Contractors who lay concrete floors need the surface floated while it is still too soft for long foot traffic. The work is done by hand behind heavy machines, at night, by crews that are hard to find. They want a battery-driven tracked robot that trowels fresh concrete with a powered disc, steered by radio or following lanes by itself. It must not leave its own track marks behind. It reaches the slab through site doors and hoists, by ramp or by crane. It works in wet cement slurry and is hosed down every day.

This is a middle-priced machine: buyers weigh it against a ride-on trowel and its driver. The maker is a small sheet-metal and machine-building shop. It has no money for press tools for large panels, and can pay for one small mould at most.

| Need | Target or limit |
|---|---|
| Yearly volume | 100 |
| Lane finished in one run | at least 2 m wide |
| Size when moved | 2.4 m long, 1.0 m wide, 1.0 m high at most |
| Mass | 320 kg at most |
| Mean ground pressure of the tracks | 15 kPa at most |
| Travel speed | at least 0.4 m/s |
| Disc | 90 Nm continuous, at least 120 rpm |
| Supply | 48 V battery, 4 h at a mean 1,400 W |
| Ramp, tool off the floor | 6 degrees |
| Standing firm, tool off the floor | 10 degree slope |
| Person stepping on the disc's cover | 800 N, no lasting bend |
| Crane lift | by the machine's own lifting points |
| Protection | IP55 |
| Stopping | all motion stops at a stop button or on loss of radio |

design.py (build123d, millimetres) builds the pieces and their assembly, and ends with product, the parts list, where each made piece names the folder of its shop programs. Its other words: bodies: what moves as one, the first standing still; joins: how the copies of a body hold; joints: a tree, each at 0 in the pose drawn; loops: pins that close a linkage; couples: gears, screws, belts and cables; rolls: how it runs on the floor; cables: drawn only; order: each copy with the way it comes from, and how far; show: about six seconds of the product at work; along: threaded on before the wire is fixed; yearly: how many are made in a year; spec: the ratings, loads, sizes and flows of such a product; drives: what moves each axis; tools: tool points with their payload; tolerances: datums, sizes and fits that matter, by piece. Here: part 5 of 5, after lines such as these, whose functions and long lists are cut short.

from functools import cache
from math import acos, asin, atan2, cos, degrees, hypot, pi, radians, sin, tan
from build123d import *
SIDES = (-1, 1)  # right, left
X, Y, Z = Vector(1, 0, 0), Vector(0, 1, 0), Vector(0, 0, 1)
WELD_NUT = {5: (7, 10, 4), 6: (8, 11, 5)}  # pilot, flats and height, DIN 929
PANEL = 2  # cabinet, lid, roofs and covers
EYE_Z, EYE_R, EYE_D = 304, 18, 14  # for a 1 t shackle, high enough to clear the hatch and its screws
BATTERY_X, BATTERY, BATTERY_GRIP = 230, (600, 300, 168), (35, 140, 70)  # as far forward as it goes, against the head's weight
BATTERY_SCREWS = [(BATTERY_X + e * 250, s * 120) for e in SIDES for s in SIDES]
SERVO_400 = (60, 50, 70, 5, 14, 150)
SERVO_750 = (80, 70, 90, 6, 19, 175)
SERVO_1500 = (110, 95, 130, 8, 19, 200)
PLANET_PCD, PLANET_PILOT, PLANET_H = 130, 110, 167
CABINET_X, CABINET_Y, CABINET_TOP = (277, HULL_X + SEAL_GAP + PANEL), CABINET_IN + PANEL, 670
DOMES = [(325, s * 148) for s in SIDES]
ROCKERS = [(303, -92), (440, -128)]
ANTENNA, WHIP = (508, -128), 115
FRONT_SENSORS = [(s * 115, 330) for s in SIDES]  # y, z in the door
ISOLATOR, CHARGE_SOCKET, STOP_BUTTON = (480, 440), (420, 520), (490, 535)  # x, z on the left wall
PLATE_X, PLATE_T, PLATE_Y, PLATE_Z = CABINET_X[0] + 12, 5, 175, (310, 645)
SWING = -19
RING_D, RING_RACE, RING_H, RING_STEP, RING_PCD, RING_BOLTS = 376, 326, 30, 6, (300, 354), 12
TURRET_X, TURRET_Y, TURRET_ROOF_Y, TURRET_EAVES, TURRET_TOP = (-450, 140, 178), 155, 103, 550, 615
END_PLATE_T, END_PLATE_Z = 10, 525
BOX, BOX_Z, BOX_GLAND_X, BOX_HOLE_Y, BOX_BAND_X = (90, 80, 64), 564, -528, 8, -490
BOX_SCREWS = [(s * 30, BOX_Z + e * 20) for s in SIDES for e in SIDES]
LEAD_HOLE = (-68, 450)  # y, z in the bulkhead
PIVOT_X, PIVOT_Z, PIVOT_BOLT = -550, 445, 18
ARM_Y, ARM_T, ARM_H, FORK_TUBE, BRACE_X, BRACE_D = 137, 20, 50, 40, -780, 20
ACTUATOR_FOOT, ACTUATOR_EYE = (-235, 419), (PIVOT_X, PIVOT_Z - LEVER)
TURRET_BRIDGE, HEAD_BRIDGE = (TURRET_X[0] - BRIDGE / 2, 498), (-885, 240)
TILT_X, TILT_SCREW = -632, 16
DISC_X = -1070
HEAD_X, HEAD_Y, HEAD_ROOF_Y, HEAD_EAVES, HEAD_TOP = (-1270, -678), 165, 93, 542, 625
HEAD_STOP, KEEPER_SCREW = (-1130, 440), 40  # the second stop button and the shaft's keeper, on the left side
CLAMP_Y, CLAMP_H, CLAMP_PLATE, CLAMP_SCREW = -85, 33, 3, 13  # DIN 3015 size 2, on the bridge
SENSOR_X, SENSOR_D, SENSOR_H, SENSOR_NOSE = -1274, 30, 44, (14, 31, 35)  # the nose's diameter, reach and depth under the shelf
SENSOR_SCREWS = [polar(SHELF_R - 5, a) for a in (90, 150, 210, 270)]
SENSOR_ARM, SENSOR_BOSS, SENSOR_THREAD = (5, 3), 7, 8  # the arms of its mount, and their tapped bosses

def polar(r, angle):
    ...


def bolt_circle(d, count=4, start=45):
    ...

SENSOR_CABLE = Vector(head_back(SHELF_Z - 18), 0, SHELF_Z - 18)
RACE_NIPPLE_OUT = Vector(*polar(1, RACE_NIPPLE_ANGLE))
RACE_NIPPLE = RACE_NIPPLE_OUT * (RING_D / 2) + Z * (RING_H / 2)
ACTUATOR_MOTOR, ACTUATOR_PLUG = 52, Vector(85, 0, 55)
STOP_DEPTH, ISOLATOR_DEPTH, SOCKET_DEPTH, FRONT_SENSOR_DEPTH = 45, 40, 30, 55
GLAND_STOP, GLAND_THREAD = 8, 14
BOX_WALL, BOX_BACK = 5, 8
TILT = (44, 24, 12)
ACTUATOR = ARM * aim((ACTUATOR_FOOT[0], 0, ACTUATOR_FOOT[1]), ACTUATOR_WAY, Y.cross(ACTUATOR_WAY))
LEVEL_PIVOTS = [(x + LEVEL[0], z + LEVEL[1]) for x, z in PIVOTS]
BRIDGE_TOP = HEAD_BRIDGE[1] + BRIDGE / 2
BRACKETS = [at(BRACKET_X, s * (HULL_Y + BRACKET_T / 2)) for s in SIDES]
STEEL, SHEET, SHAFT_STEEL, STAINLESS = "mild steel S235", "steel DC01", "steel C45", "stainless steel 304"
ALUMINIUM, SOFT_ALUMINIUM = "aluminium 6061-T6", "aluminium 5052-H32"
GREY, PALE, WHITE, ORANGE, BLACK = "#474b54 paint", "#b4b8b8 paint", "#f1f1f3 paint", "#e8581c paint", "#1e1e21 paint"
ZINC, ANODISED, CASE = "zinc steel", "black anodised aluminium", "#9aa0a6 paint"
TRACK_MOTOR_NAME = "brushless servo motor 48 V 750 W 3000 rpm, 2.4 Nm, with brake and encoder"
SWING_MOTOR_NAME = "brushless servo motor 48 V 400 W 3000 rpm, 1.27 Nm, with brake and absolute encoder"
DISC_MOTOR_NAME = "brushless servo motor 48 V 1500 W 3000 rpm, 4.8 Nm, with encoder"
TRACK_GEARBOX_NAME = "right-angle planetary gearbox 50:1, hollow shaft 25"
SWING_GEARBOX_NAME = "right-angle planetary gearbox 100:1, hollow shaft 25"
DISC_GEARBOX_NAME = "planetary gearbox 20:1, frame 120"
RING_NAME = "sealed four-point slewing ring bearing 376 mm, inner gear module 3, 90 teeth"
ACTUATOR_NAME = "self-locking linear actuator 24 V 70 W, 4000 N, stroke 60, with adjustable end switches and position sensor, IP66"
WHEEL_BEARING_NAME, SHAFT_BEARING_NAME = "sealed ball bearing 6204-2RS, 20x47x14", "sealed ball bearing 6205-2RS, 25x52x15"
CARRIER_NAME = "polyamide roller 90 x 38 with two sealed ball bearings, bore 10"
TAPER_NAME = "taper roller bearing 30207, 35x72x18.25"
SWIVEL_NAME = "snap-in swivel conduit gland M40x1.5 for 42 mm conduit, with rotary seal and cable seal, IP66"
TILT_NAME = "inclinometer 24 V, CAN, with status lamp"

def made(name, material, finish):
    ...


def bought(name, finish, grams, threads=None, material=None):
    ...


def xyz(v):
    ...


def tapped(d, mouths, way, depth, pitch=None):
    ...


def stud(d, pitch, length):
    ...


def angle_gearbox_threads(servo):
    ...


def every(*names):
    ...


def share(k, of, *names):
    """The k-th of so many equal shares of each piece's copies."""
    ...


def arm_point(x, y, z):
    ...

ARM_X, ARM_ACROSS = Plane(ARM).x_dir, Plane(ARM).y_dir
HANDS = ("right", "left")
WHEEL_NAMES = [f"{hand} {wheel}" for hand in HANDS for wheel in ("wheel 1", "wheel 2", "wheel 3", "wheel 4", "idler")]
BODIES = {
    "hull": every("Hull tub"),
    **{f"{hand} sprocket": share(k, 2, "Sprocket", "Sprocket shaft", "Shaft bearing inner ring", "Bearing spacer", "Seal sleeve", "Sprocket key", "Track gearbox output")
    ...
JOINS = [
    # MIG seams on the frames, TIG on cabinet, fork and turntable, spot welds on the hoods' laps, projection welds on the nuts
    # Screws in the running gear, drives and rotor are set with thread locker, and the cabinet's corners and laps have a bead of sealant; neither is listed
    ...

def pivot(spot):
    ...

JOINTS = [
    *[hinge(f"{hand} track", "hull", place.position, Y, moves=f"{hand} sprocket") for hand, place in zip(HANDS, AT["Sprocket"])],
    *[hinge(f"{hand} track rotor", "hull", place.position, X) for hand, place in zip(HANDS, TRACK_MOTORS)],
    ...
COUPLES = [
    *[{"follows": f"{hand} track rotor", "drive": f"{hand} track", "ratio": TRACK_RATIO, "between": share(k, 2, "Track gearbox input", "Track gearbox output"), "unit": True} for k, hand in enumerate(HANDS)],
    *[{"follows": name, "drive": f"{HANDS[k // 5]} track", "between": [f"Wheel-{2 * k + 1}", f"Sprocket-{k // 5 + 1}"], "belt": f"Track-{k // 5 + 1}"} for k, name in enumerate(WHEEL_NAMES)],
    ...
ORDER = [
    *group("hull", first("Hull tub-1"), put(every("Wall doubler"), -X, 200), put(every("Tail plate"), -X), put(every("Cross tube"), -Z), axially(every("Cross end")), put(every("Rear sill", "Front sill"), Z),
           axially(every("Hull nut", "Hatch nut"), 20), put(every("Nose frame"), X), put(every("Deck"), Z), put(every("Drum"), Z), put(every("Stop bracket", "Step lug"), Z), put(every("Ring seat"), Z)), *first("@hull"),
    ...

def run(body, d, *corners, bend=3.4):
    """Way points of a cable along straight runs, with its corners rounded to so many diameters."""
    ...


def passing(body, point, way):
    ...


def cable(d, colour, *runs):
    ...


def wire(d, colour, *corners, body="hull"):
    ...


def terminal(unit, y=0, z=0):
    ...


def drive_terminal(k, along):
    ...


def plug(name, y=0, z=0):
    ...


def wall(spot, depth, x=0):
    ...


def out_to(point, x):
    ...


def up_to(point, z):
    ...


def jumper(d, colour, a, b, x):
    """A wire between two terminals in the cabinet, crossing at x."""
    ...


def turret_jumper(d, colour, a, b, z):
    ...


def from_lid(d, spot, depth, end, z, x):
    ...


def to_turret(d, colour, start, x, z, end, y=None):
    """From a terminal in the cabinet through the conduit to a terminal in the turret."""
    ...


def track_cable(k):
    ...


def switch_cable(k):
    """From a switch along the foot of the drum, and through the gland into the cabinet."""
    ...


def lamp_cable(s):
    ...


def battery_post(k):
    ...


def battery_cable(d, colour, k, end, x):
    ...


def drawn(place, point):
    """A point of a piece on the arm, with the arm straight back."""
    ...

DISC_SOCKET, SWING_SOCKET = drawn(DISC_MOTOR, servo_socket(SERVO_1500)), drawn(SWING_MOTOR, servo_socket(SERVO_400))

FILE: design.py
CLAMP_Z = BRIDGE_TOP + CLAMP_PLATE + CLAMP_H / 2
FUSE_OUT, CONTACTOR_IN, RELAY_IN = terminal("Fuse holder", 25), terminal("Contactor", -20), terminal("Safety relay", 0, 10)
ISOLATOR_IN, ISOLATOR_OUT = (wall(ISOLATOR, ISOLATOR_DEPTH, e * 5.5) for e in SIDES)
STOP_OUT, HEAD_STOP_OUT = wall(STOP_BUTTON, STOP_DEPTH), (HEAD_STOP[0], HEAD_Y - STOP_DEPTH, HEAD_STOP[1])
DISC_START, LEAD_Y, LEAD_Z = drive_terminal(2, 20), *LEAD_HOLE


def sensor_lead(k):
    """One of three leads from drive 3 through the bulkhead and over the fork's tube."""
    (y, out), (x, _, z) = polar(2.6, 120 * k + 210), drive_terminal(2, -62)
    y += LEAD_Y
    return (run("turret", 4, (x + out, y, z), (x + out, y, 492 + out), (-428 - out, y, 492 + out), (-428 - out, y, LEAD_Z + out), (TURRET_X[0] - 30, y, LEAD_Z + out))
            + passing("turret", (PIVOT_X + 10, y, 474 + out), (-1, 0, 0.15)))


def head_lead(k, y, *corners):
    """On over the fork's brace and down to the head's bridge, with the linkage."""
    return cable(4, "black" if k == 1 else "yellow", sensor_lead(k), passing("fork", (BRACE_X + 10, y, 466), (-1, 0, 0)), passing("fork", (BRACE_X - 26, y, 420), (0, 0, -1)),
                 run("head", 4, (HEAD_BRIDGE[0] + 25, y, BRIDGE_TOP + 3), *corners))


def front_lead(s):
    """From a sensor in the door, with slack to set the door aside."""
    start, end = (CABINET_X[1] - FRONT_SENSOR_DEPTH, *FRONT_SENSORS[s > 0]), plug("front", 0, 6 * s)
    x = 518 + 7 * s
    return wire(4, "grey", start, out_to(start, 465), (465, start[1], 400), (x, 30 * s, 370), (x, -90, 490), out_to(end, x), end)


# Rails
#   48 V, 125 A: battery, fuse, isolator, contactor, bus block; 25 mm2. The charge socket goes to the battery's own protected input.
#   24 V, 15 A: converter, fed ahead of the contactor through the control fuse; for the board, safety relay, radio, navigation, sensors, lamps, brakes and lift actuator;
#     5.5 A with the lift running, 6.6 A as it starts or stalls. The board fuses the lift (5 A) apart from the rest (5 A).
#   5 V and 3.3 V, 0.5 A: regulators on the board.
# Loads, and what reaches them
#   Track motors with brakes and encoders, 20 A, 40 A peak: servo drives 1 and 2 in the cabinet, one hybrid cable each along the hull.
#   Disc motor with encoder, 38 A, 76 A peak: servo drive 3 in the turret, hybrid cable through the junction box.
#   Swing motor with brake and absolute encoder, 11 A, 22 A peak: servo drive 4 in the turret, hybrid cable. One 2 x 10 mm2 cable in the conduit feeds 3 and 4.
#   Lift actuator with position sensor, 3 A: the board's H-bridge, which starts it on a ramp and limits it to 4.1 A by itself, plug "actuator", through the conduit.
#   Drives' CAN and 24 V, 1.9 A with the brakes: plug "drives" to drives 1 and 2, and through the conduit to 4 and 3; inclinometer and obstacle sensor hang on drive 3.
#   Two front sensors: their distances go to plug "front". The controller slows from 2.5 m and bars forward travel at 0.6 m or if a lead breaks; reverse, swing and lift stay free.
#   Three swing switches: plug "swing". Two rockers: plug "panel". Two lamps: plug "lamps". Navigation unit and radio: plug "radio", with a coax to each antenna.
# Stop circuit, two channels throughout, in the yellow cables
#   Both stop buttons and the radio's stop contacts feed the safety relay, which is reset from the radio remote.
#   Two instant contacts in series open the supply of the lift's H-bridge, plug "safety", and the drives brake at once, the disc in under a second.
#   After 1.5 seconds the delayed contacts drop the contactor and the four drives' safe torque off, which doesn't pass through the board.
# Supply pairs and the leads of one unit are drawn as one sheathed cable, and cable ties are left out
CABLES = [
    battery_cable(10, "red", 0, terminal("Fuse holder", -25), 400),
    wire(10, "red", FUSE_OUT, out_to(FUSE_OUT, ISOLATOR_IN[0]), (ISOLATOR_IN[0], 30, ISOLATOR[1]), ISOLATOR_IN),
    wire(10, "red", ISOLATOR_OUT, (ISOLATOR_OUT[0], CONTACTOR_IN[1], ISOLATOR[1]), out_to(CONTACTOR_IN, ISOLATOR_OUT[0]), CONTACTOR_IN),
    jumper(10, "red", terminal("Contactor", 20), terminal("Bus block", 15, 8), 400),
    battery_cable(10, "black", 1, terminal("Bus block", 62, -8), 400),
    wire(8, "black", battery_post(2), up_to(battery_post(2), CHARGE_SOCKET[1]), (CHARGE_SOCKET[0], 100, CHARGE_SOCKET[1]), wall(CHARGE_SOCKET, SOCKET_DEPTH)),
    *[jumper(10, "black", terminal("Bus block", 62 * s, 8), drive_terminal(k, 28), 430) for k, s in enumerate(SIDES)],
    *[track_cable(k) for k in (0, 1)],
    jumper(4, "red", terminal("Contactor", -20, 12), terminal("Control fuse", 12), 380),
    jumper(4, "red", terminal("Control fuse", -12), terminal("Converter", -10, -15), 395),
    jumper(4, "black", terminal("Bus block", 45, -8), terminal("Converter", 5, -15), 350),
    jumper(5, "grey", terminal("Converter", -35, 15), plug("supply"), 350),
    jumper(4, "grey", terminal("Converter", 35, 15), terminal("Safety relay", -15, -10), 392),
    wire(5, "yellow", STOP_OUT, (STOP_OUT[0], RELAY_IN[1], STOP_OUT[2]), out_to(RELAY_IN, STOP_OUT[0]), RELAY_IN), *[front_lead(s) for s in SIDES],
    jumper(4, "yellow", terminal("Safety relay", 15, -10), drive_terminal(1, 62), 420), jumper(4, "yellow", drive_terminal(1, -5), drive_terminal(0, -5), 455),
    jumper(4, "yellow", terminal("Safety relay", 0, -10), terminal("Contactor", 0, -12), 480),
    jumper(5, "yellow", terminal("Safety relay", -15, 0), plug("safety"), 420),
    jumper(4, "yellow", terminal("Safety relay", -15, 10), terminal("Radio receiver", 20), 392),
    jumper(4, "purple", plug("radio"), terminal("Navigation unit", 25), 335),
    jumper(4, "purple", terminal("Navigation unit", 12, -6), terminal("Radio receiver", -10, -10), 368),
    jumper(5, "purple", plug("drives", -5), drive_terminal(0, 62), 450),
    jumper(5, "purple", drive_terminal(0, 50), drive_terminal(1, 50), 460),
    *[from_lid(3, spot, 12, terminal("Navigation unit", y), z, 385) for spot, y, z in zip(DOMES, (-25, -12), (632, 640))],
    from_lid(3, ANTENNA, 12, terminal("Radio receiver", 0, 10), 640, 405),
    *[from_lid(3, spot, 17, plug("panel", y), z, 360) for spot, y, z in zip(ROCKERS, (-4, 4), (640, 622))],
    *[lamp_cable(s) for s in SIDES], *[switch_cable(k) for k in range(3)],
    to_turret(13, "black", terminal("Bus block", -15), 375, 530, drive_terminal(2, 60)),
    to_turret(6, "purple", plug("drives", 5), 400, 518, drive_terminal(3, 25)),
    to_turret(7, "grey", plug("actuator"), 340, 555, drawn(ACTUATOR, ACTUATOR_PLUG)),
    to_turret(5, "yellow", terminal("Safety relay"), 440, 542, drive_terminal(2, 42), 70),
    turret_jumper(4, "yellow", drive_terminal(2, 0), drive_terminal(3, 0), 510),
    turret_jumper(8, "black", drive_terminal(2, -15), drive_terminal(3, -15), 530),
    turret_jumper(5, "purple", drive_terminal(2, -40), drive_terminal(3, -40), 520),
    turret_jumper(9, "orange", SWING_SOCKET, drive_terminal(3, 60), 505),
    cable(15, "black", run("turret", 15, DISC_START, up_to(DISC_START, BOX_Z), (-395, BOX_HOLE_Y, BOX_Z), (BOX_GLAND_X, BOX_HOLE_Y, BOX_Z), (BOX_GLAND_X, -62, BOX_Z)),
          passing("turret", (-570, -112, 535), (-1, 0, -0.8)), passing("fork", (-715, -92, 485), (-1, 0, 0)), passing("fork", (BRACE_X + 20, CLAMP_Y, 485), (-1, 0, 0)),
          passing("fork", (BRACE_X - 28, CLAMP_Y, 435), (0, 0, -1)), passing("fork", (BRACE_X - 28, CLAMP_Y, 335), (0, 0, -1)),
          run("head", 15, (HEAD_BRIDGE[0] + 22, CLAMP_Y, CLAMP_Z), (HEAD_BRIDGE[0] - 75, CLAMP_Y, CLAMP_Z), (DISC_X, -125, 430), (DISC_X, -125, DISC_SOCKET[2]), DISC_SOCKET)),
    cable(4, "black", sensor_lead(0), passing("fork", (-595, -105, 484), (-1, -0.7, 0)), passing("fork", (TILT_X, -ARM_Y - PANEL - TILT[2] / 2, PIVOT_Z + TILT[1] / 2), (0, 0, -1))),
    head_lead(1, -50, (-935, -50, BRIDGE_TOP + 3), (-960, 85, 290), (-1150, 85, 320), (-1195, 0, SENSOR_CABLE.Z), (SENSOR_X + SENSOR_D / 2, 0, SENSOR_CABLE.Z)),
    head_lead(2, -56, (-945, -56, BRIDGE_TOP + 3), (-975, 90, 310), (HEAD_STOP[0], 90, 390), (HEAD_STOP[0], 90, HEAD_STOP[1]), HEAD_STOP_OUT),
]

product = {
    "name": "Tracked swing-arm concrete troweling robot",
    "yearly": 100,
    "pieces": {
        "Hull tub": made("Hull tub", STEEL, PALE),
        "Tail plate": made("Tail plate", STEEL, PALE),
        "Wall doubler": made("Wall doubler", STEEL, PALE),
        "Nose frame": made("Nose frame", STEEL, PALE),
        "Deck": made("Deck", STEEL, GREY),
        "Drum": made("Drum", STEEL, GREY),
        "Ring seat": made("Ring seat", STEEL, GREY),
        "Cross tube": made("Cross tube", STEEL, PALE),
        "Cross end": made("Cross end", STEEL, PALE),
        "Rear sill": made("Rear sill", STEEL, PALE),
        "Front sill": made("Front sill", STEEL, PALE),
        "Stop bracket": made("Stop bracket", STEEL, GREY),
        "Hull nut": bought("hexagon weld nut DIN 929 M6", "steel", 3, tapped(6, [(0, 0, -0.7)], Z, WELD_NUT[6][2] + 0.7), material="mild steel S235"),
        "Drain plug": bought("one-way drain and vent plug M16x1.5, IP66", "black plastic", 8, stud(16, 1.5, 10), material="PA6"),
        "Drain nut": bought("slotted drain locknut M16x1.5", "black plastic", 2, tapped(16, [(0, 0, 0)], Z, 5, 1.5)),
        "Hatch nut": bought("hexagon weld nut DIN 929 M5", "steel", 2, tapped(5, [(0, 0, -0.7)], Z, WELD_NUT[5][2] + 0.7), material="mild steel S235"),
        "Hatch gasket": made("Hatch gasket", "foam", "black rubber"),
        "Hatch spacer": bought("spacer 5.3x10x2, stainless", "stainless steel", 0.9, material="stainless steel 304"),
        "Hatch": made("Hatch", SOFT_ALUMINIUM, GREY),
        "Hatch screw": {"bought": "ISO7380 M5x12", "finish": GREY},
        "Lifting bracket": made("Lifting bracket", STEEL, PALE),
        "Side handle": bought("heavy folding lifting handle 114 mm, stainless, working load 200 kg", "stainless steel", 290, material="stainless steel 304"),
        "Side handle screw": {"bought": "ISO7380 M5x8", "finish": "stainless steel"},
        "Handle nut": {"bought": "CLINCH M5"},
        "Step lug": made("Step lug", STEEL, GREY),
        "Step cover": made("Step cover", SHEET, GREY),
        "Skirt shim": bought("slotted shim 35x30, slot 9, stainless, 0.1 to 1 thick to suit", "stainless steel", 3.6, material="stainless steel 304"),
        "Step sleeve": bought("spacer 6.4x8x2.5, stainless", "stainless steel", 0.4, material="stainless steel 304"),
        "Cabinet screw": {"bought": "ISO7380 M6x12"},
        "Step screw": {"bought": "ISO7380 M6x12"},
        "Nose screw": {"bought": "ISO7380 M4x10", "finish": "stainless steel"},
        "Bracket screw": {"bought": "ISO7380 M6x16", "finish": "stainless steel"},
        "Battery": bought("LiFePO4 battery pack 48 V 120 Ah with protection board, thermistor and recessed grip, 150 A, IP67", "#27456b paint", 48000, tapped(8, [(x - BATTERY_X, y, 0) for x, y in BATTERY_SCREWS], Z, 16)),
        "Battery bolt": {"bought": "ISO4017 M8x16"},
        "Track": bought("endless corded rubber track 200 x 47.5 x 48, with drive bars and two rows of guide horns", "#3a3936 rubber", 7200, material="rubber NR"),
        "Inner frame plate": made("Inner frame plate", STEEL, BLACK),
        "Outer frame plate": made("Outer frame plate", STEEL, BLACK),
        "Frame spacer": made("Frame spacer", STEEL, ZINC),
        "Frame bolt": {"bought": "ISO4762 M10x55"},
        "Tie bolt": {"bought": "ISO4762 M10x55"},
        "Tie nut": {"bought": "ISO7040 M10"},
        "Carrier roller": bought(CARRIER_NAME, "black plastic", 180, material="PA6"),
        "Carrier sleeve": bought(CARRIER_NAME, "steel", 70, material="bearing steel 100Cr6"),
        "Carrier spacer": made("Carrier spacer", STEEL, ZINC),
        "Carrier bolt": {"bought": "ISO4762 M10x180"},
        "Carrier nut": {"bought": "ISO7040 M10"},
        "Tension block": made("Tension block", STEEL, ZINC),
        "Tension screw": {"bought": "ISO4017 M12x120"},
        "Tension nut": {"bought": "ISO4035 M12"},
        "Idler plate": made("Idler plate", STEEL, ZINC),
        "Wheel boss": made("Wheel boss", ALUMINIUM, ANODISED),
        "Idler boss": made("Idler boss", ALUMINIUM, ANODISED),
        "Axle": made("Axle", SHAFT_STEEL, ZINC),
        "Wheel bearing outer ring": bought(WHEEL_BEARING_NAME, "steel", 72, material="bearing steel 100Cr6"),
        "Wheel bearing inner ring": bought(WHEEL_BEARING_NAME, "steel", 34, material="bearing steel 100Cr6"),
        "Wheel": made("Wheel", "PA6-GF30", "#5a5c5e plastic"),
        "Wheel washer": bought("ISO 7093 large washer M8", ZINC, 6, material="mild steel S235"),
        "Wheel bolt": {"bought": "ISO4017 M8x16"},
        "Sprocket housing": made("Sprocket housing", ALUMINIUM, ANODISED),
        "Sprocket shaft": made("Sprocket shaft", SHAFT_STEEL, "blackened steel"),
        "Sprocket": made("Sprocket", ALUMINIUM, "dark grey anodised aluminium"),
        "Shaft bearing outer ring": bought(SHAFT_BEARING_NAME, "steel", 85, material="bearing steel 100Cr6"),
        "Shaft bearing inner ring": bought(SHAFT_BEARING_NAME, "steel", 43, material="bearing steel 100Cr6"),
        "Bearing spacer": made("Bearing spacer", STEEL, "blackened steel"),
        "Seal sleeve": made("Seal sleeve", STAINLESS, "stainless steel"),
        "Shaft seal": bought("double-lip shaft seal 32x52x7 NBR", "black rubber", 15, material="rubber NBR"),
        "Gearbox key": bought("parallel key DIN 6885 A 8x7x50", "steel", 21, material="steel C45"),
        "Sprocket key": bought("parallel key DIN 6885 A 8x7x50", "steel", 21, material="steel C45"),
        "Housing screw": {"bought": "ISO4762 M8x35"},
        "End washer": made("End washer", STEEL, ZINC),
        "End bolt": {"bought": "ISO4017 M10x20"},
        "Track gearbox": bought(TRACK_GEARBOX_NAME, CASE, 3400, angle_gearbox_threads(SERVO_750)),
        "Track gearbox output": bought(TRACK_GEARBOX_NAME, "steel", 850),
        "Track gearbox input": bought(TRACK_GEARBOX_NAME, "steel", 550),
        "Track motor": bought(TRACK_MOTOR_NAME, BLACK, 2700),
        "Track motor shaft": bought(TRACK_MOTOR_NAME, "steel", 700),
        "Track motor screw": {"bought": "ISO4762 M6x20"},
        "Cabinet": made("Cabinet", SOFT_ALUMINIUM, GREY),
        "Cabinet lid": made("Cabinet lid", SOFT_ALUMINIUM, WHITE),
        "Cabinet door": made("Cabinet door", SOFT_ALUMINIUM, GREY),
        "Electronics plate": made("Electronics plate", SOFT_ALUMINIUM, "aluminium"),
        "Cabinet nut": {"bought": "CLINCH M4"},
        "Flange sleeve": bought("spacer 4.3x6x2.5, stainless", "stainless steel", 0.3, material="stainless steel 304"),
        "Door strap": made("Door strap", STAINLESS, "stainless steel"),
        "Door screw": {"bought": "ISO7380 M4x8", "finish": "stainless steel"},
        "Lid screw": {"bought": "ISO7380 M4x8", "finish": "stainless steel"},
        "Door spacer": bought("spacer 4.3x8x2, stainless", "stainless steel", 0.6, material="stainless steel 304"),
        "Door frame nut": {"bought": "CLINCH M4"},
        "Top screw": {"bought": "ISO10642 M3x10", "finish": WHITE},
        "Lid spacer": bought("spacer 3.4x8x2, stainless", "stainless steel", 0.6, material="stainless steel 304"),
        "Top frame nut": {"bought": "CLINCH M3"},
        "Top frame": made("Top frame", SOFT_ALUMINIUM, GREY),
        "Door frame": made("Door frame", SOFT_ALUMINIUM, GREY),
        "Lid gasket": made("Lid gasket", "foam", "black rubber"),
        "Door gasket": made("Door gasket", "foam", "black rubber"),
        "Foot gasket": made("Foot gasket", "foam", "black rubber"),
        "Plate standoff": bought("blind self-clinching standoff M5x12", ZINC, 2.5, tapped(5, [(0, 0, PLATE_X - CABINET_X[0])], -Z, 9), material="mild steel S235"),
        "Plate screw": {"bought": "ISO4762 M5x12"},
        "Servo drive": bought("CAN servo drive 48 V, 40 A rated, 100 A peak, with brake output and safe torque off, IP65", "#2b2f36 paint", 650),
        "Fuse holder": bought("fuse holder with fuse 125 A 80 V", "black plastic", 120),
        "Contactor": bought("DC contactor 48 V 200 A with precharge and coil suppressor", "black plastic", 430),
        "Control fuse": bought("fuse holder with fuse 15 A 58 V", "black plastic", 25),
        "Bus block": bought("two-pole covered distribution block 150 A with branch fuses", "#a02018 plastic", 300),
        "Converter": bought("DC converter 48 V to 24 V 360 W", "aluminium", 420),
        "Safety relay": bought("two-channel safety relay 24 V, with instant and delayed contacts 6 A", "#e0b818 plastic", 170),
        "Radio receiver": bought("industrial radio receiver 24 V, 433 MHz, 200 m, CAN and stop contacts", "#30343a plastic", 110),
        "Navigation unit": bought("dual-antenna GNSS receiver with inertial sensor and modem, 24 V, CAN", "aluminium", 120),
        "Unit screw": {"bought": "ISO4762 M4x8"},
        "Drive screw": {"bought": "ISO4762 M4x8"},
        "Board standoff": {"bought": "STANDOFF M3x12"},
        "Controller board": made("Controller board", "FR4", "green plastic"),
        "Board screw": {"bought": "ISO4762 M3x8", "finish": "stainless steel"},
        "Warning lamp": bought("amber LED warning lamp 24 V 3 W, with base gasket, IP67", "#8a7428 plastic", 160),
        "Lamp screw": {"bought": "ISO4762 M4x8"},
        "Lamp nut": {"bought": "CLINCH M4"},
        "Satellite antenna": bought("GNSS dome antenna, M12 stud, with base gasket, IP67", "#e6e6e0 plastic", 60, stud(12, 1.75, 12)),
        "Radio antenna": bought("folding whip antenna 433 MHz, M12 stud, with base gasket, IP67", "black plastic", 35, stud(12, 1.75, 12)),
        "Antenna nut": {"bought": "ISO4035 M12"},
        "Rocker switch": bought("sealed rocker switch 24 V 6 A for a 19.2 x 12.9 cut-out, IP65", "black plastic", 6, material="PA6"),
        "Stop button": bought("emergency stop button 22 mm, two break contacts, IP65", "red plastic", 70, stud(22, 1, 15)),
        "Isolator": bought("battery isolator switch 48 V 200 A, 22 mm, IP65", "red plastic", 180, stud(22, 1, 15)),
        "Charge socket": bought("charging socket 58 V 25 A with cap, 22 mm, IP65", "black plastic", 45, stud(22, 1, 15)),
        "Panel nut": bought("panel nut M22x1", "black plastic", 4, tapped(22, [(0, 0, 0)], Z, 6, 1)),
        "Front sensor": bought("wide-beam ultrasonic obstacle sensor M30x1.5, 24 V, 2.5 m, distance output 0 to 10 V, with gasket, IP67", "#2b2b2b plastic", 90, stud(30, 1.5, 20)),
        "Front sensor nut": bought("sensor nut M30x1.5", "black plastic", 4, tapped(30, [(0, 0, 0)], Z, 5, 1.5)),
        "Conduit gland": bought("snap-in conduit gland M40x1.5 for 42 mm conduit, with cable seal, IP66", "black plastic", 105, stud(40, 1.5, GLAND_THREAD), material="PA6"),
        "Swivel gland": bought(SWIVEL_NAME, "black plastic", 85, stud(40, 1.5, GLAND_THREAD), material="PA6"),
        "Swivel socket": bought(SWIVEL_NAME, "black plastic", 35, material="PA6"),
        "Lead gland": bought("cable gland M16x1.5 with a seal for three 3 mm leads, IP68", "black plastic", 7, stud(16, 1.5, 8), material="PA6"),
        "Lead gland nut": bought("gland locknut M16x1.5", "black plastic", 2, tapped(16, [(0, 0, 0)], Z, 5, 1.5)),
        "Bulkhead grommet": bought("grommet 16 x 6", "black rubber", 2, material="rubber EPDM"),
        "Head grommet": bought("grommet 10 x 1.5", "black rubber", 0.6, material="rubber EPDM"),
        "Cable bush": bought("push-in cable bush 26 x 17 x 24", "black rubber", 10, material="rubber EPDM"),
        "Gland nut": bought("gland locknut M40x1.5", "black plastic", 8, tapped(40, [(0, 0, 0)], Z, 7, 1.5)),
        "Conduit": bought("corrugated polyamide conduit 42 mm", "black plastic", 130, material="PA6"),
        "Slewing inner ring": bought(RING_NAME, "blackened steel", 5800, material="alloy steel 42CrMo4"),
        "Slewing outer ring": bought(RING_NAME, "blackened steel", 6200, tapped(8, [(x, y, RING_H) for x, y in bolt_circle(RING_PCD[1], RING_BOLTS, 15)], -Z, 20)
                                     + tapped(6, [RACE_NIPPLE], -RACE_NIPPLE_OUT, 8), material="alloy steel 42CrMo4"),
        "Inner ring screw": {"bought": "ISO4762 M8x30"},
        "Outer ring screw": {"bought": "ISO4762 M8x20"},
        "Swing buffer": bought("rubber buffer 30x20 with M8 stud", "black rubber", 28, stud(8, 1.25, 10)),
        "Swing switch": bought("inductive proximity switch 24 V, flat, 5 mm, IP67", "#d8a818 plastic", 20),
        "Switch screw": {"bought": "ISO4762 M3x12"},
        "Turret base": made("Turret base", STEEL, GREY),
        "Bulkhead": made("Bulkhead", STEEL, GREY),
        "Turret web": made("Turret web", STEEL, GREY),
        "Turret bridge": made("Turret bridge", STEEL, GREY),
        "Bridge plug": bought("push-in end plug for square tube 40 x 40 x 4", "black rubber", 9, material="rubber EPDM"),
        "Level lug": made("Level lug", STEEL, GREY),
        "Actuator lug": made("Actuator lug", STEEL, GREY),
        "Table post": made("Table post", STEEL, GREY),
        "Stop dog": made("Stop dog", STEEL, ZINC),
        "Dog screw": {"bought": "ISO4762 M10x25"},
        "Grease nipple": bought("grease nipple DIN 71412 A M6x1", ZINC, 3, stud(6, 1, 5.5), material="mild steel S235"),
        "Swing plate": made("Swing plate", STEEL, ZINC),
        "Pilot ring": made("Pilot ring", ALUMINIUM, "aluminium"),
        "Swing dowel": {"bought": "ISO2338 8x20"},
        "Swing plate screw": {"bought": "ISO4762 M6x16"},
        "Swing gearbox": bought(SWING_GEARBOX_NAME, CASE, 3200, angle_gearbox_threads(SERVO_400)),
        "Swing gearbox output": bought(SWING_GEARBOX_NAME, "steel", 850),
        "Swing gearbox input": bought(SWING_GEARBOX_NAME, "steel", 550),
        "Swing motor": bought(SWING_MOTOR_NAME, BLACK, 1400),
        "Swing motor shaft": bought(SWING_MOTOR_NAME, "steel", 350),
        "Swing motor screw": {"bought": "ISO4762 M5x20"},
        "Swing gearbox screw": {"bought": "ISO7380 M8x25"},
        "Pinion": made("Pinion", "alloy steel 42CrMo4", "blackened steel"),
        "Turntable": made("Turntable", SOFT_ALUMINIUM, ORANGE),
        "Turntable rim": made("Turntable rim", SOFT_ALUMINIUM, ORANGE),
        "Hood foot": made("Hood foot", ALUMINIUM, "aluminium"),
        "Foot screw": {"bought": "ISO4762 M6x30"},
        "Turret right side": made("Turret right side", SOFT_ALUMINIUM, GREY),
        "Turret left side": made("Turret left side", SOFT_ALUMINIUM, GREY),
        "Turret nose": made("Turret nose", SOFT_ALUMINIUM, GREY),
        "Turret roof": made("Turret roof", SOFT_ALUMINIUM, WHITE),
        "Turret side screw": {"bought": "ISO7380 M4x10"},
        "Turret roof screw": {"bought": "ISO10642 M3x6", "finish": WHITE},
        "Turret roof nut": {"bought": "CLINCH M3"},
        "End plate": made("End plate", SOFT_ALUMINIUM, ORANGE),
        "Junction box": bought("die-cast junction box 90x80x64 with terminals", "#6c7074 paint", 380, tapped(5, [(0, y, z - BOX_Z) for y, z in BOX_SCREWS], -X, BOX_BACK) + tapped(32, [(BOX_GLAND_X - TURRET_X[0] + END_PLATE_T, -BOX[1] / 2, 0)], Y, BOX_WALL, 1.5)),
        "Box screw": {"bought": "ISO4762 M5x25"},
        "Cable gland": bought("cable gland M32x1.5, polyamide", "white plastic", 25, stud(32, 1.5, BOX_WALL)),
        "Post": made("Post", ALUMINIUM, PALE),
        "Post screw": {"bought": "ISO4762 M8x25"},
        "Pivot plate": made("Pivot plate", STEEL, BLACK),
        "Pivot plate bolt": {"bought": "ISO4762 M8x60", "finish": "stainless steel"},
        "Pivot plate nut": {"bought": "ISO7040 M8"},
        "Lift arm": made("Lift arm", ALUMINIUM, PALE),
        "Lift lever": made("Lift lever", ALUMINIUM, PALE),
        "Fork tube": made("Fork tube", ALUMINIUM, PALE),
        "Fork brace": made("Fork brace", ALUMINIUM, PALE),
        "Fork bush": bought("flanged sintered bronze bush 20x25x20", "bronze", 28, material="sintered bronze"),
        "Pivot shaft": made("Pivot shaft", STAINLESS, "stainless steel"),
        "Head shaft": made("Head shaft", STAINLESS, "stainless steel"),
        "Shaft keeper": made("Shaft keeper", STEEL, ZINC),
        "Keeper screw": {"bought": "ISO7380 M6x12", "finish": "stainless steel"},
        "Keeper nut": {"bought": "CLINCH M6"},
        "Level link": made("Level link", ALUMINIUM, BLACK),
        "Link bush": bought("sintered bronze bush 12x16x20", "bronze", 12, material="sintered bronze"),
        "Link pin": made("Link pin", SHAFT_STEEL, ZINC),
        "Pin clip": {"bought": "DIN6799 9"},
        "Lift actuator": bought(ACTUATOR_NAME, CASE, 2600),
        "Lift actuator rod": bought(ACTUATOR_NAME, "stainless steel", 500),
        "Sensor plate": made("Sensor plate", SOFT_ALUMINIUM, BLACK),
        "Tilt sensor": bought(TILT_NAME, "black plastic", 30),
        "Tilt sensor lamp": bought(TILT_NAME, "#e01828 plastic", 1),
        "Tilt sensor screw": {"bought": "ISO7380 M5x25"},
        "Head tub": made("Head tub", SOFT_ALUMINIUM, ORANGE),
        "Head cheek": made("Head cheek", SOFT_ALUMINIUM, ORANGE),
        "Floor plate": made("Floor plate", SOFT_ALUMINIUM, ORANGE),
        "Head bridge": made("Head bridge", ALUMINIUM, ORANGE),
        "Head lug": made("Head lug", SOFT_ALUMINIUM, ORANGE),
        "Hood post": made("Hood post", ALUMINIUM, ORANGE),
        "Rail nut": {"bought": "CLINCH M6"},
        "Clamp plate": bought("weld plate DIN 3015 size 2, aluminium", ORANGE, 13, tapped(6, [(0, s * CLAMP_SCREW, 0) for s in SIDES], Z, 9), material=ALUMINIUM),
        "Cable clamp": bought("pair of clamp jaws DIN 3015 size 2, for 15 mm", "black plastic", 20, material="PP"),
        "Clamp screw": {"bought": "ISO4762 M6x35"},
        "Head right side": made("Head right side", SOFT_ALUMINIUM, GREY),
        "Head left side": made("Head left side", SOFT_ALUMINIUM, GREY),
        "Head back": made("Head back", SOFT_ALUMINIUM, GREY),
        "Head roof": made("Head roof", SOFT_ALUMINIUM, WHITE),
        "Head side screw": {"bought": "ISO7380 M6x12", "finish": "blackened steel"},
        "Head roof screw": {"bought": "ISO10642 M3x6", "finish": WHITE},
        "Head roof nut": {"bought": "CLINCH M3"},
        "Sensor shelf": made("Sensor shelf", SOFT_ALUMINIUM, GREY),
        "Obstacle sensor": bought("ultrasonic obstacle sensor 24 V, CAN, 2 m, IP67", "#2b2b2b plastic", 60, tapped(3, [(x, y, 0) for x, y in SENSOR_SCREWS], -Z, SENSOR_THREAD)),
        "Shelf screw": {"bought": "ISO7380 M4x6"},
        "Shelf nut": {"bought": "CLINCH M4"},
        "Sensor screw": {"bought": "ISO4762 M3x8", "finish": "stainless steel"},
        "Rubber mount": bought("half of a two-piece compression mount 36x27, 40 Shore A, 50 N/mm", "black rubber", 24, material="rubber CR"),
        "Mount sleeve": bought("sleeve 16x8.5x58 with snubbing washer, for a two-piece mount", ZINC, 94, material="mild steel S235"),
        "Upper mount screw": {"bought": "ISO4762 M8x90"},
        "Mount nut": {"bought": "ISO7040 M8"},
        "Drive plate": made("Drive plate", ALUMINIUM, ANODISED),
        "Spindle housing": made("Spindle housing", ALUMINIUM, ANODISED),
        "Spindle": made("Spindle", SHAFT_STEEL, "blackened steel"),
        "Spindle housing screw": {"bought": "ISO4762 M8x35"},
        "Taper bearing cup": bought(TAPER_NAME, "steel", 110, material="bearing steel 100Cr6"),
        "Taper bearing cone": bought(TAPER_NAME, "steel", 220, material="bearing steel 100Cr6"),
        "Cone spacer": made("Cone spacer", STEEL, "blackened steel"),
        "Shim pack": bought("shim rings DIN 988 35x45, chosen in steps of 0.05", "steel", 5, material="steel DC01"),
        "Spindle seal": bought("double-lip shaft seal 50x72x8 NBR", "black rubber", 28, material="rubber NBR"),
        "Disc gearbox": bought(DISC_GEARBOX_NAME, CASE, 4700, tapped(8, [(x, y, 0) for x, y in bolt_circle(PLANET_PCD)], Z, 18) + tapped(8, [(x, y, PLANET_H) for x, y in bolt_circle(SERVO_1500[2])], -Z, 14)),
        "Disc gearbox output": bought(DISC_GEARBOX_NAME, "steel", 1200),
        "Disc gearbox input": bought(DISC_GEARBOX_NAME, "steel", 350),
        "Disc motor": bought(DISC_MOTOR_NAME, BLACK, 4800),
        "Disc motor shaft": bought(DISC_MOTOR_NAME, "steel", 1300),
        "Disc motor screw": {"bought": "ISO4762 M8x20"},
        "Rotor hub": made("Rotor hub", SHAFT_STEEL, ZINC),
        "Hub key": bought("parallel key DIN 6885 A 10x8x32", "steel", 19, material="steel C45"),
        "Hub washer": made("Hub washer", STEEL, ZINC),
        "Hub bolt": {"bought": "ISO4017 M12x30"},
        "Spider": made("Spider", "structural steel S355", BLACK),
        "Spider screw": {"bought": "ISO4762 M8x20"},
        "Blade": made("Blade", "spring steel", "blackened steel"),
        "Blade screw": {"bought": "ISO4762 M8x10"},
        "Pan": made("Pan", SHEET, "blackened steel"),
        "Pan lug": made("Pan lug", SHEET, "blackened steel"),
        "Pan bolt": {"bought": "ISO4017 M8x12", "finish": "stainless steel"},
        "Guard": made("Guard", SOFT_ALUMINIUM, WHITE),
        "Guard rim": made("Guard rim", SOFT_ALUMINIUM, WHITE),
        "Guard lip": made("Guard lip", SOFT_ALUMINIUM, WHITE),
        "Guard hoop": made("Guard hoop", ALUMINIUM, WHITE),
        "Guard rail": made("Guard rail", SOFT_ALUMINIUM, WHITE),
        "Middle rib": made("Middle rib", SOFT_ALUMINIUM, WHITE),
        "Front rib": made("Front rib", SOFT_ALUMINIUM, WHITE),
        "Long rib": made("Long rib", SOFT_ALUMINIUM, WHITE),
        "Rail screw": {"bought": "ISO7380 M6x16", "finish": "stainless steel"},
    },
    "bodies": BODIES,
    "joins": JOINS,
    "tolerances": {"together": [["Turret base", "Swing plate"]]},
    "joints": JOINTS,
    "loops": [{"between": ["level link", "head"], "at": xyz(pivot(LEVEL_PIVOTS[1])), "axis": xyz(ARM_ACROSS)},
              {"between": ["actuator rod", "fork"], "at": xyz(pivot(ACTUATOR_EYE)), "axis": xyz(ARM_ACROSS)}],
    "couples": COUPLES,
    # Motor torque x ratio x efficiency: tracks 2.4 x 50 x 0.88, swing 1.27 x 500 x 0.8, disc 4.8 x 20 x 0.94; lift 4 kN on a lever of 78 mm or more
    # The lift has no brake but a self-locking screw
    "drives": [*[{"joint": f"{hand} track", "by": share(k, 2, "Track motor", "Track motor shaft"), "rated": 105, "peak": 200, "speed": 360, "brake": True} for k, hand in enumerate(HANDS)],
               {"joint": "swing", "by": every("Swing motor", "Swing motor shaft"), "rated": 500, "peak": 900, "speed": 35, "brake": True},
               {"joint": "lift", "by": every("Lift actuator", "Lift actuator rod"), "rated": 300, "peak": 300, "speed": 3, "brake": True},
               {"joint": "disc", "by": every("Disc motor", "Disc motor shaft"), "rated": 90, "peak": 180, "speed": 900, "brake": False}],
    "rolls": {"along": [1, 0, 0], "wheels": [[name, f"Wheel-{2 * k + 1}"] for k, name in enumerate(WHEEL_NAMES) if "idler" not in name], "driven_by": "right wheel 1"},
    "tools": [{"on": "Pan-1", "at": xyz(arm_point(DISC_X, 0, 0)), "payload_kg": 5}],
    "cables": CABLES,
    "order": ORDER,
    "show": [{"move": {"swing": 55, "disc": 720, "right track": 120, "left track": 120}, "seconds": 2},
             {"move": {"swing": -40, "disc": 1800, "right track": 300, "left track": 300}, "seconds": 3},
             {"move": {"swing": -SWING, "lift": 27, "disc": 2160}, "seconds": 2},
             {"move": {"swing": 0, "lift": 0}, "seconds": 1}],
    # At work the 52 kg head drags with 55 Nm, 1080 W of the 1400; the battery holds 5760 Wh
    "spec": {"size": [None, None, 850], "grams": 270000, "volts": 48, "watts": 1400, "ip": 55, "run_hours": 4,
             "loads": [*[{"joint": f"{hand} track", "newton_metres": 105} for hand in HANDS], {"joint": "swing", "newton_metres": 220}, {"joint": "disc", "newton_metres": 90},
                       {"on": "Lifting bracket-1", "newtons": 1860, "way": [0, 0, 1], "at": xyz((BRACKETS[0] * Pos(0, 0, EYE_Z + EYE_D / 2)).position)}]},
}
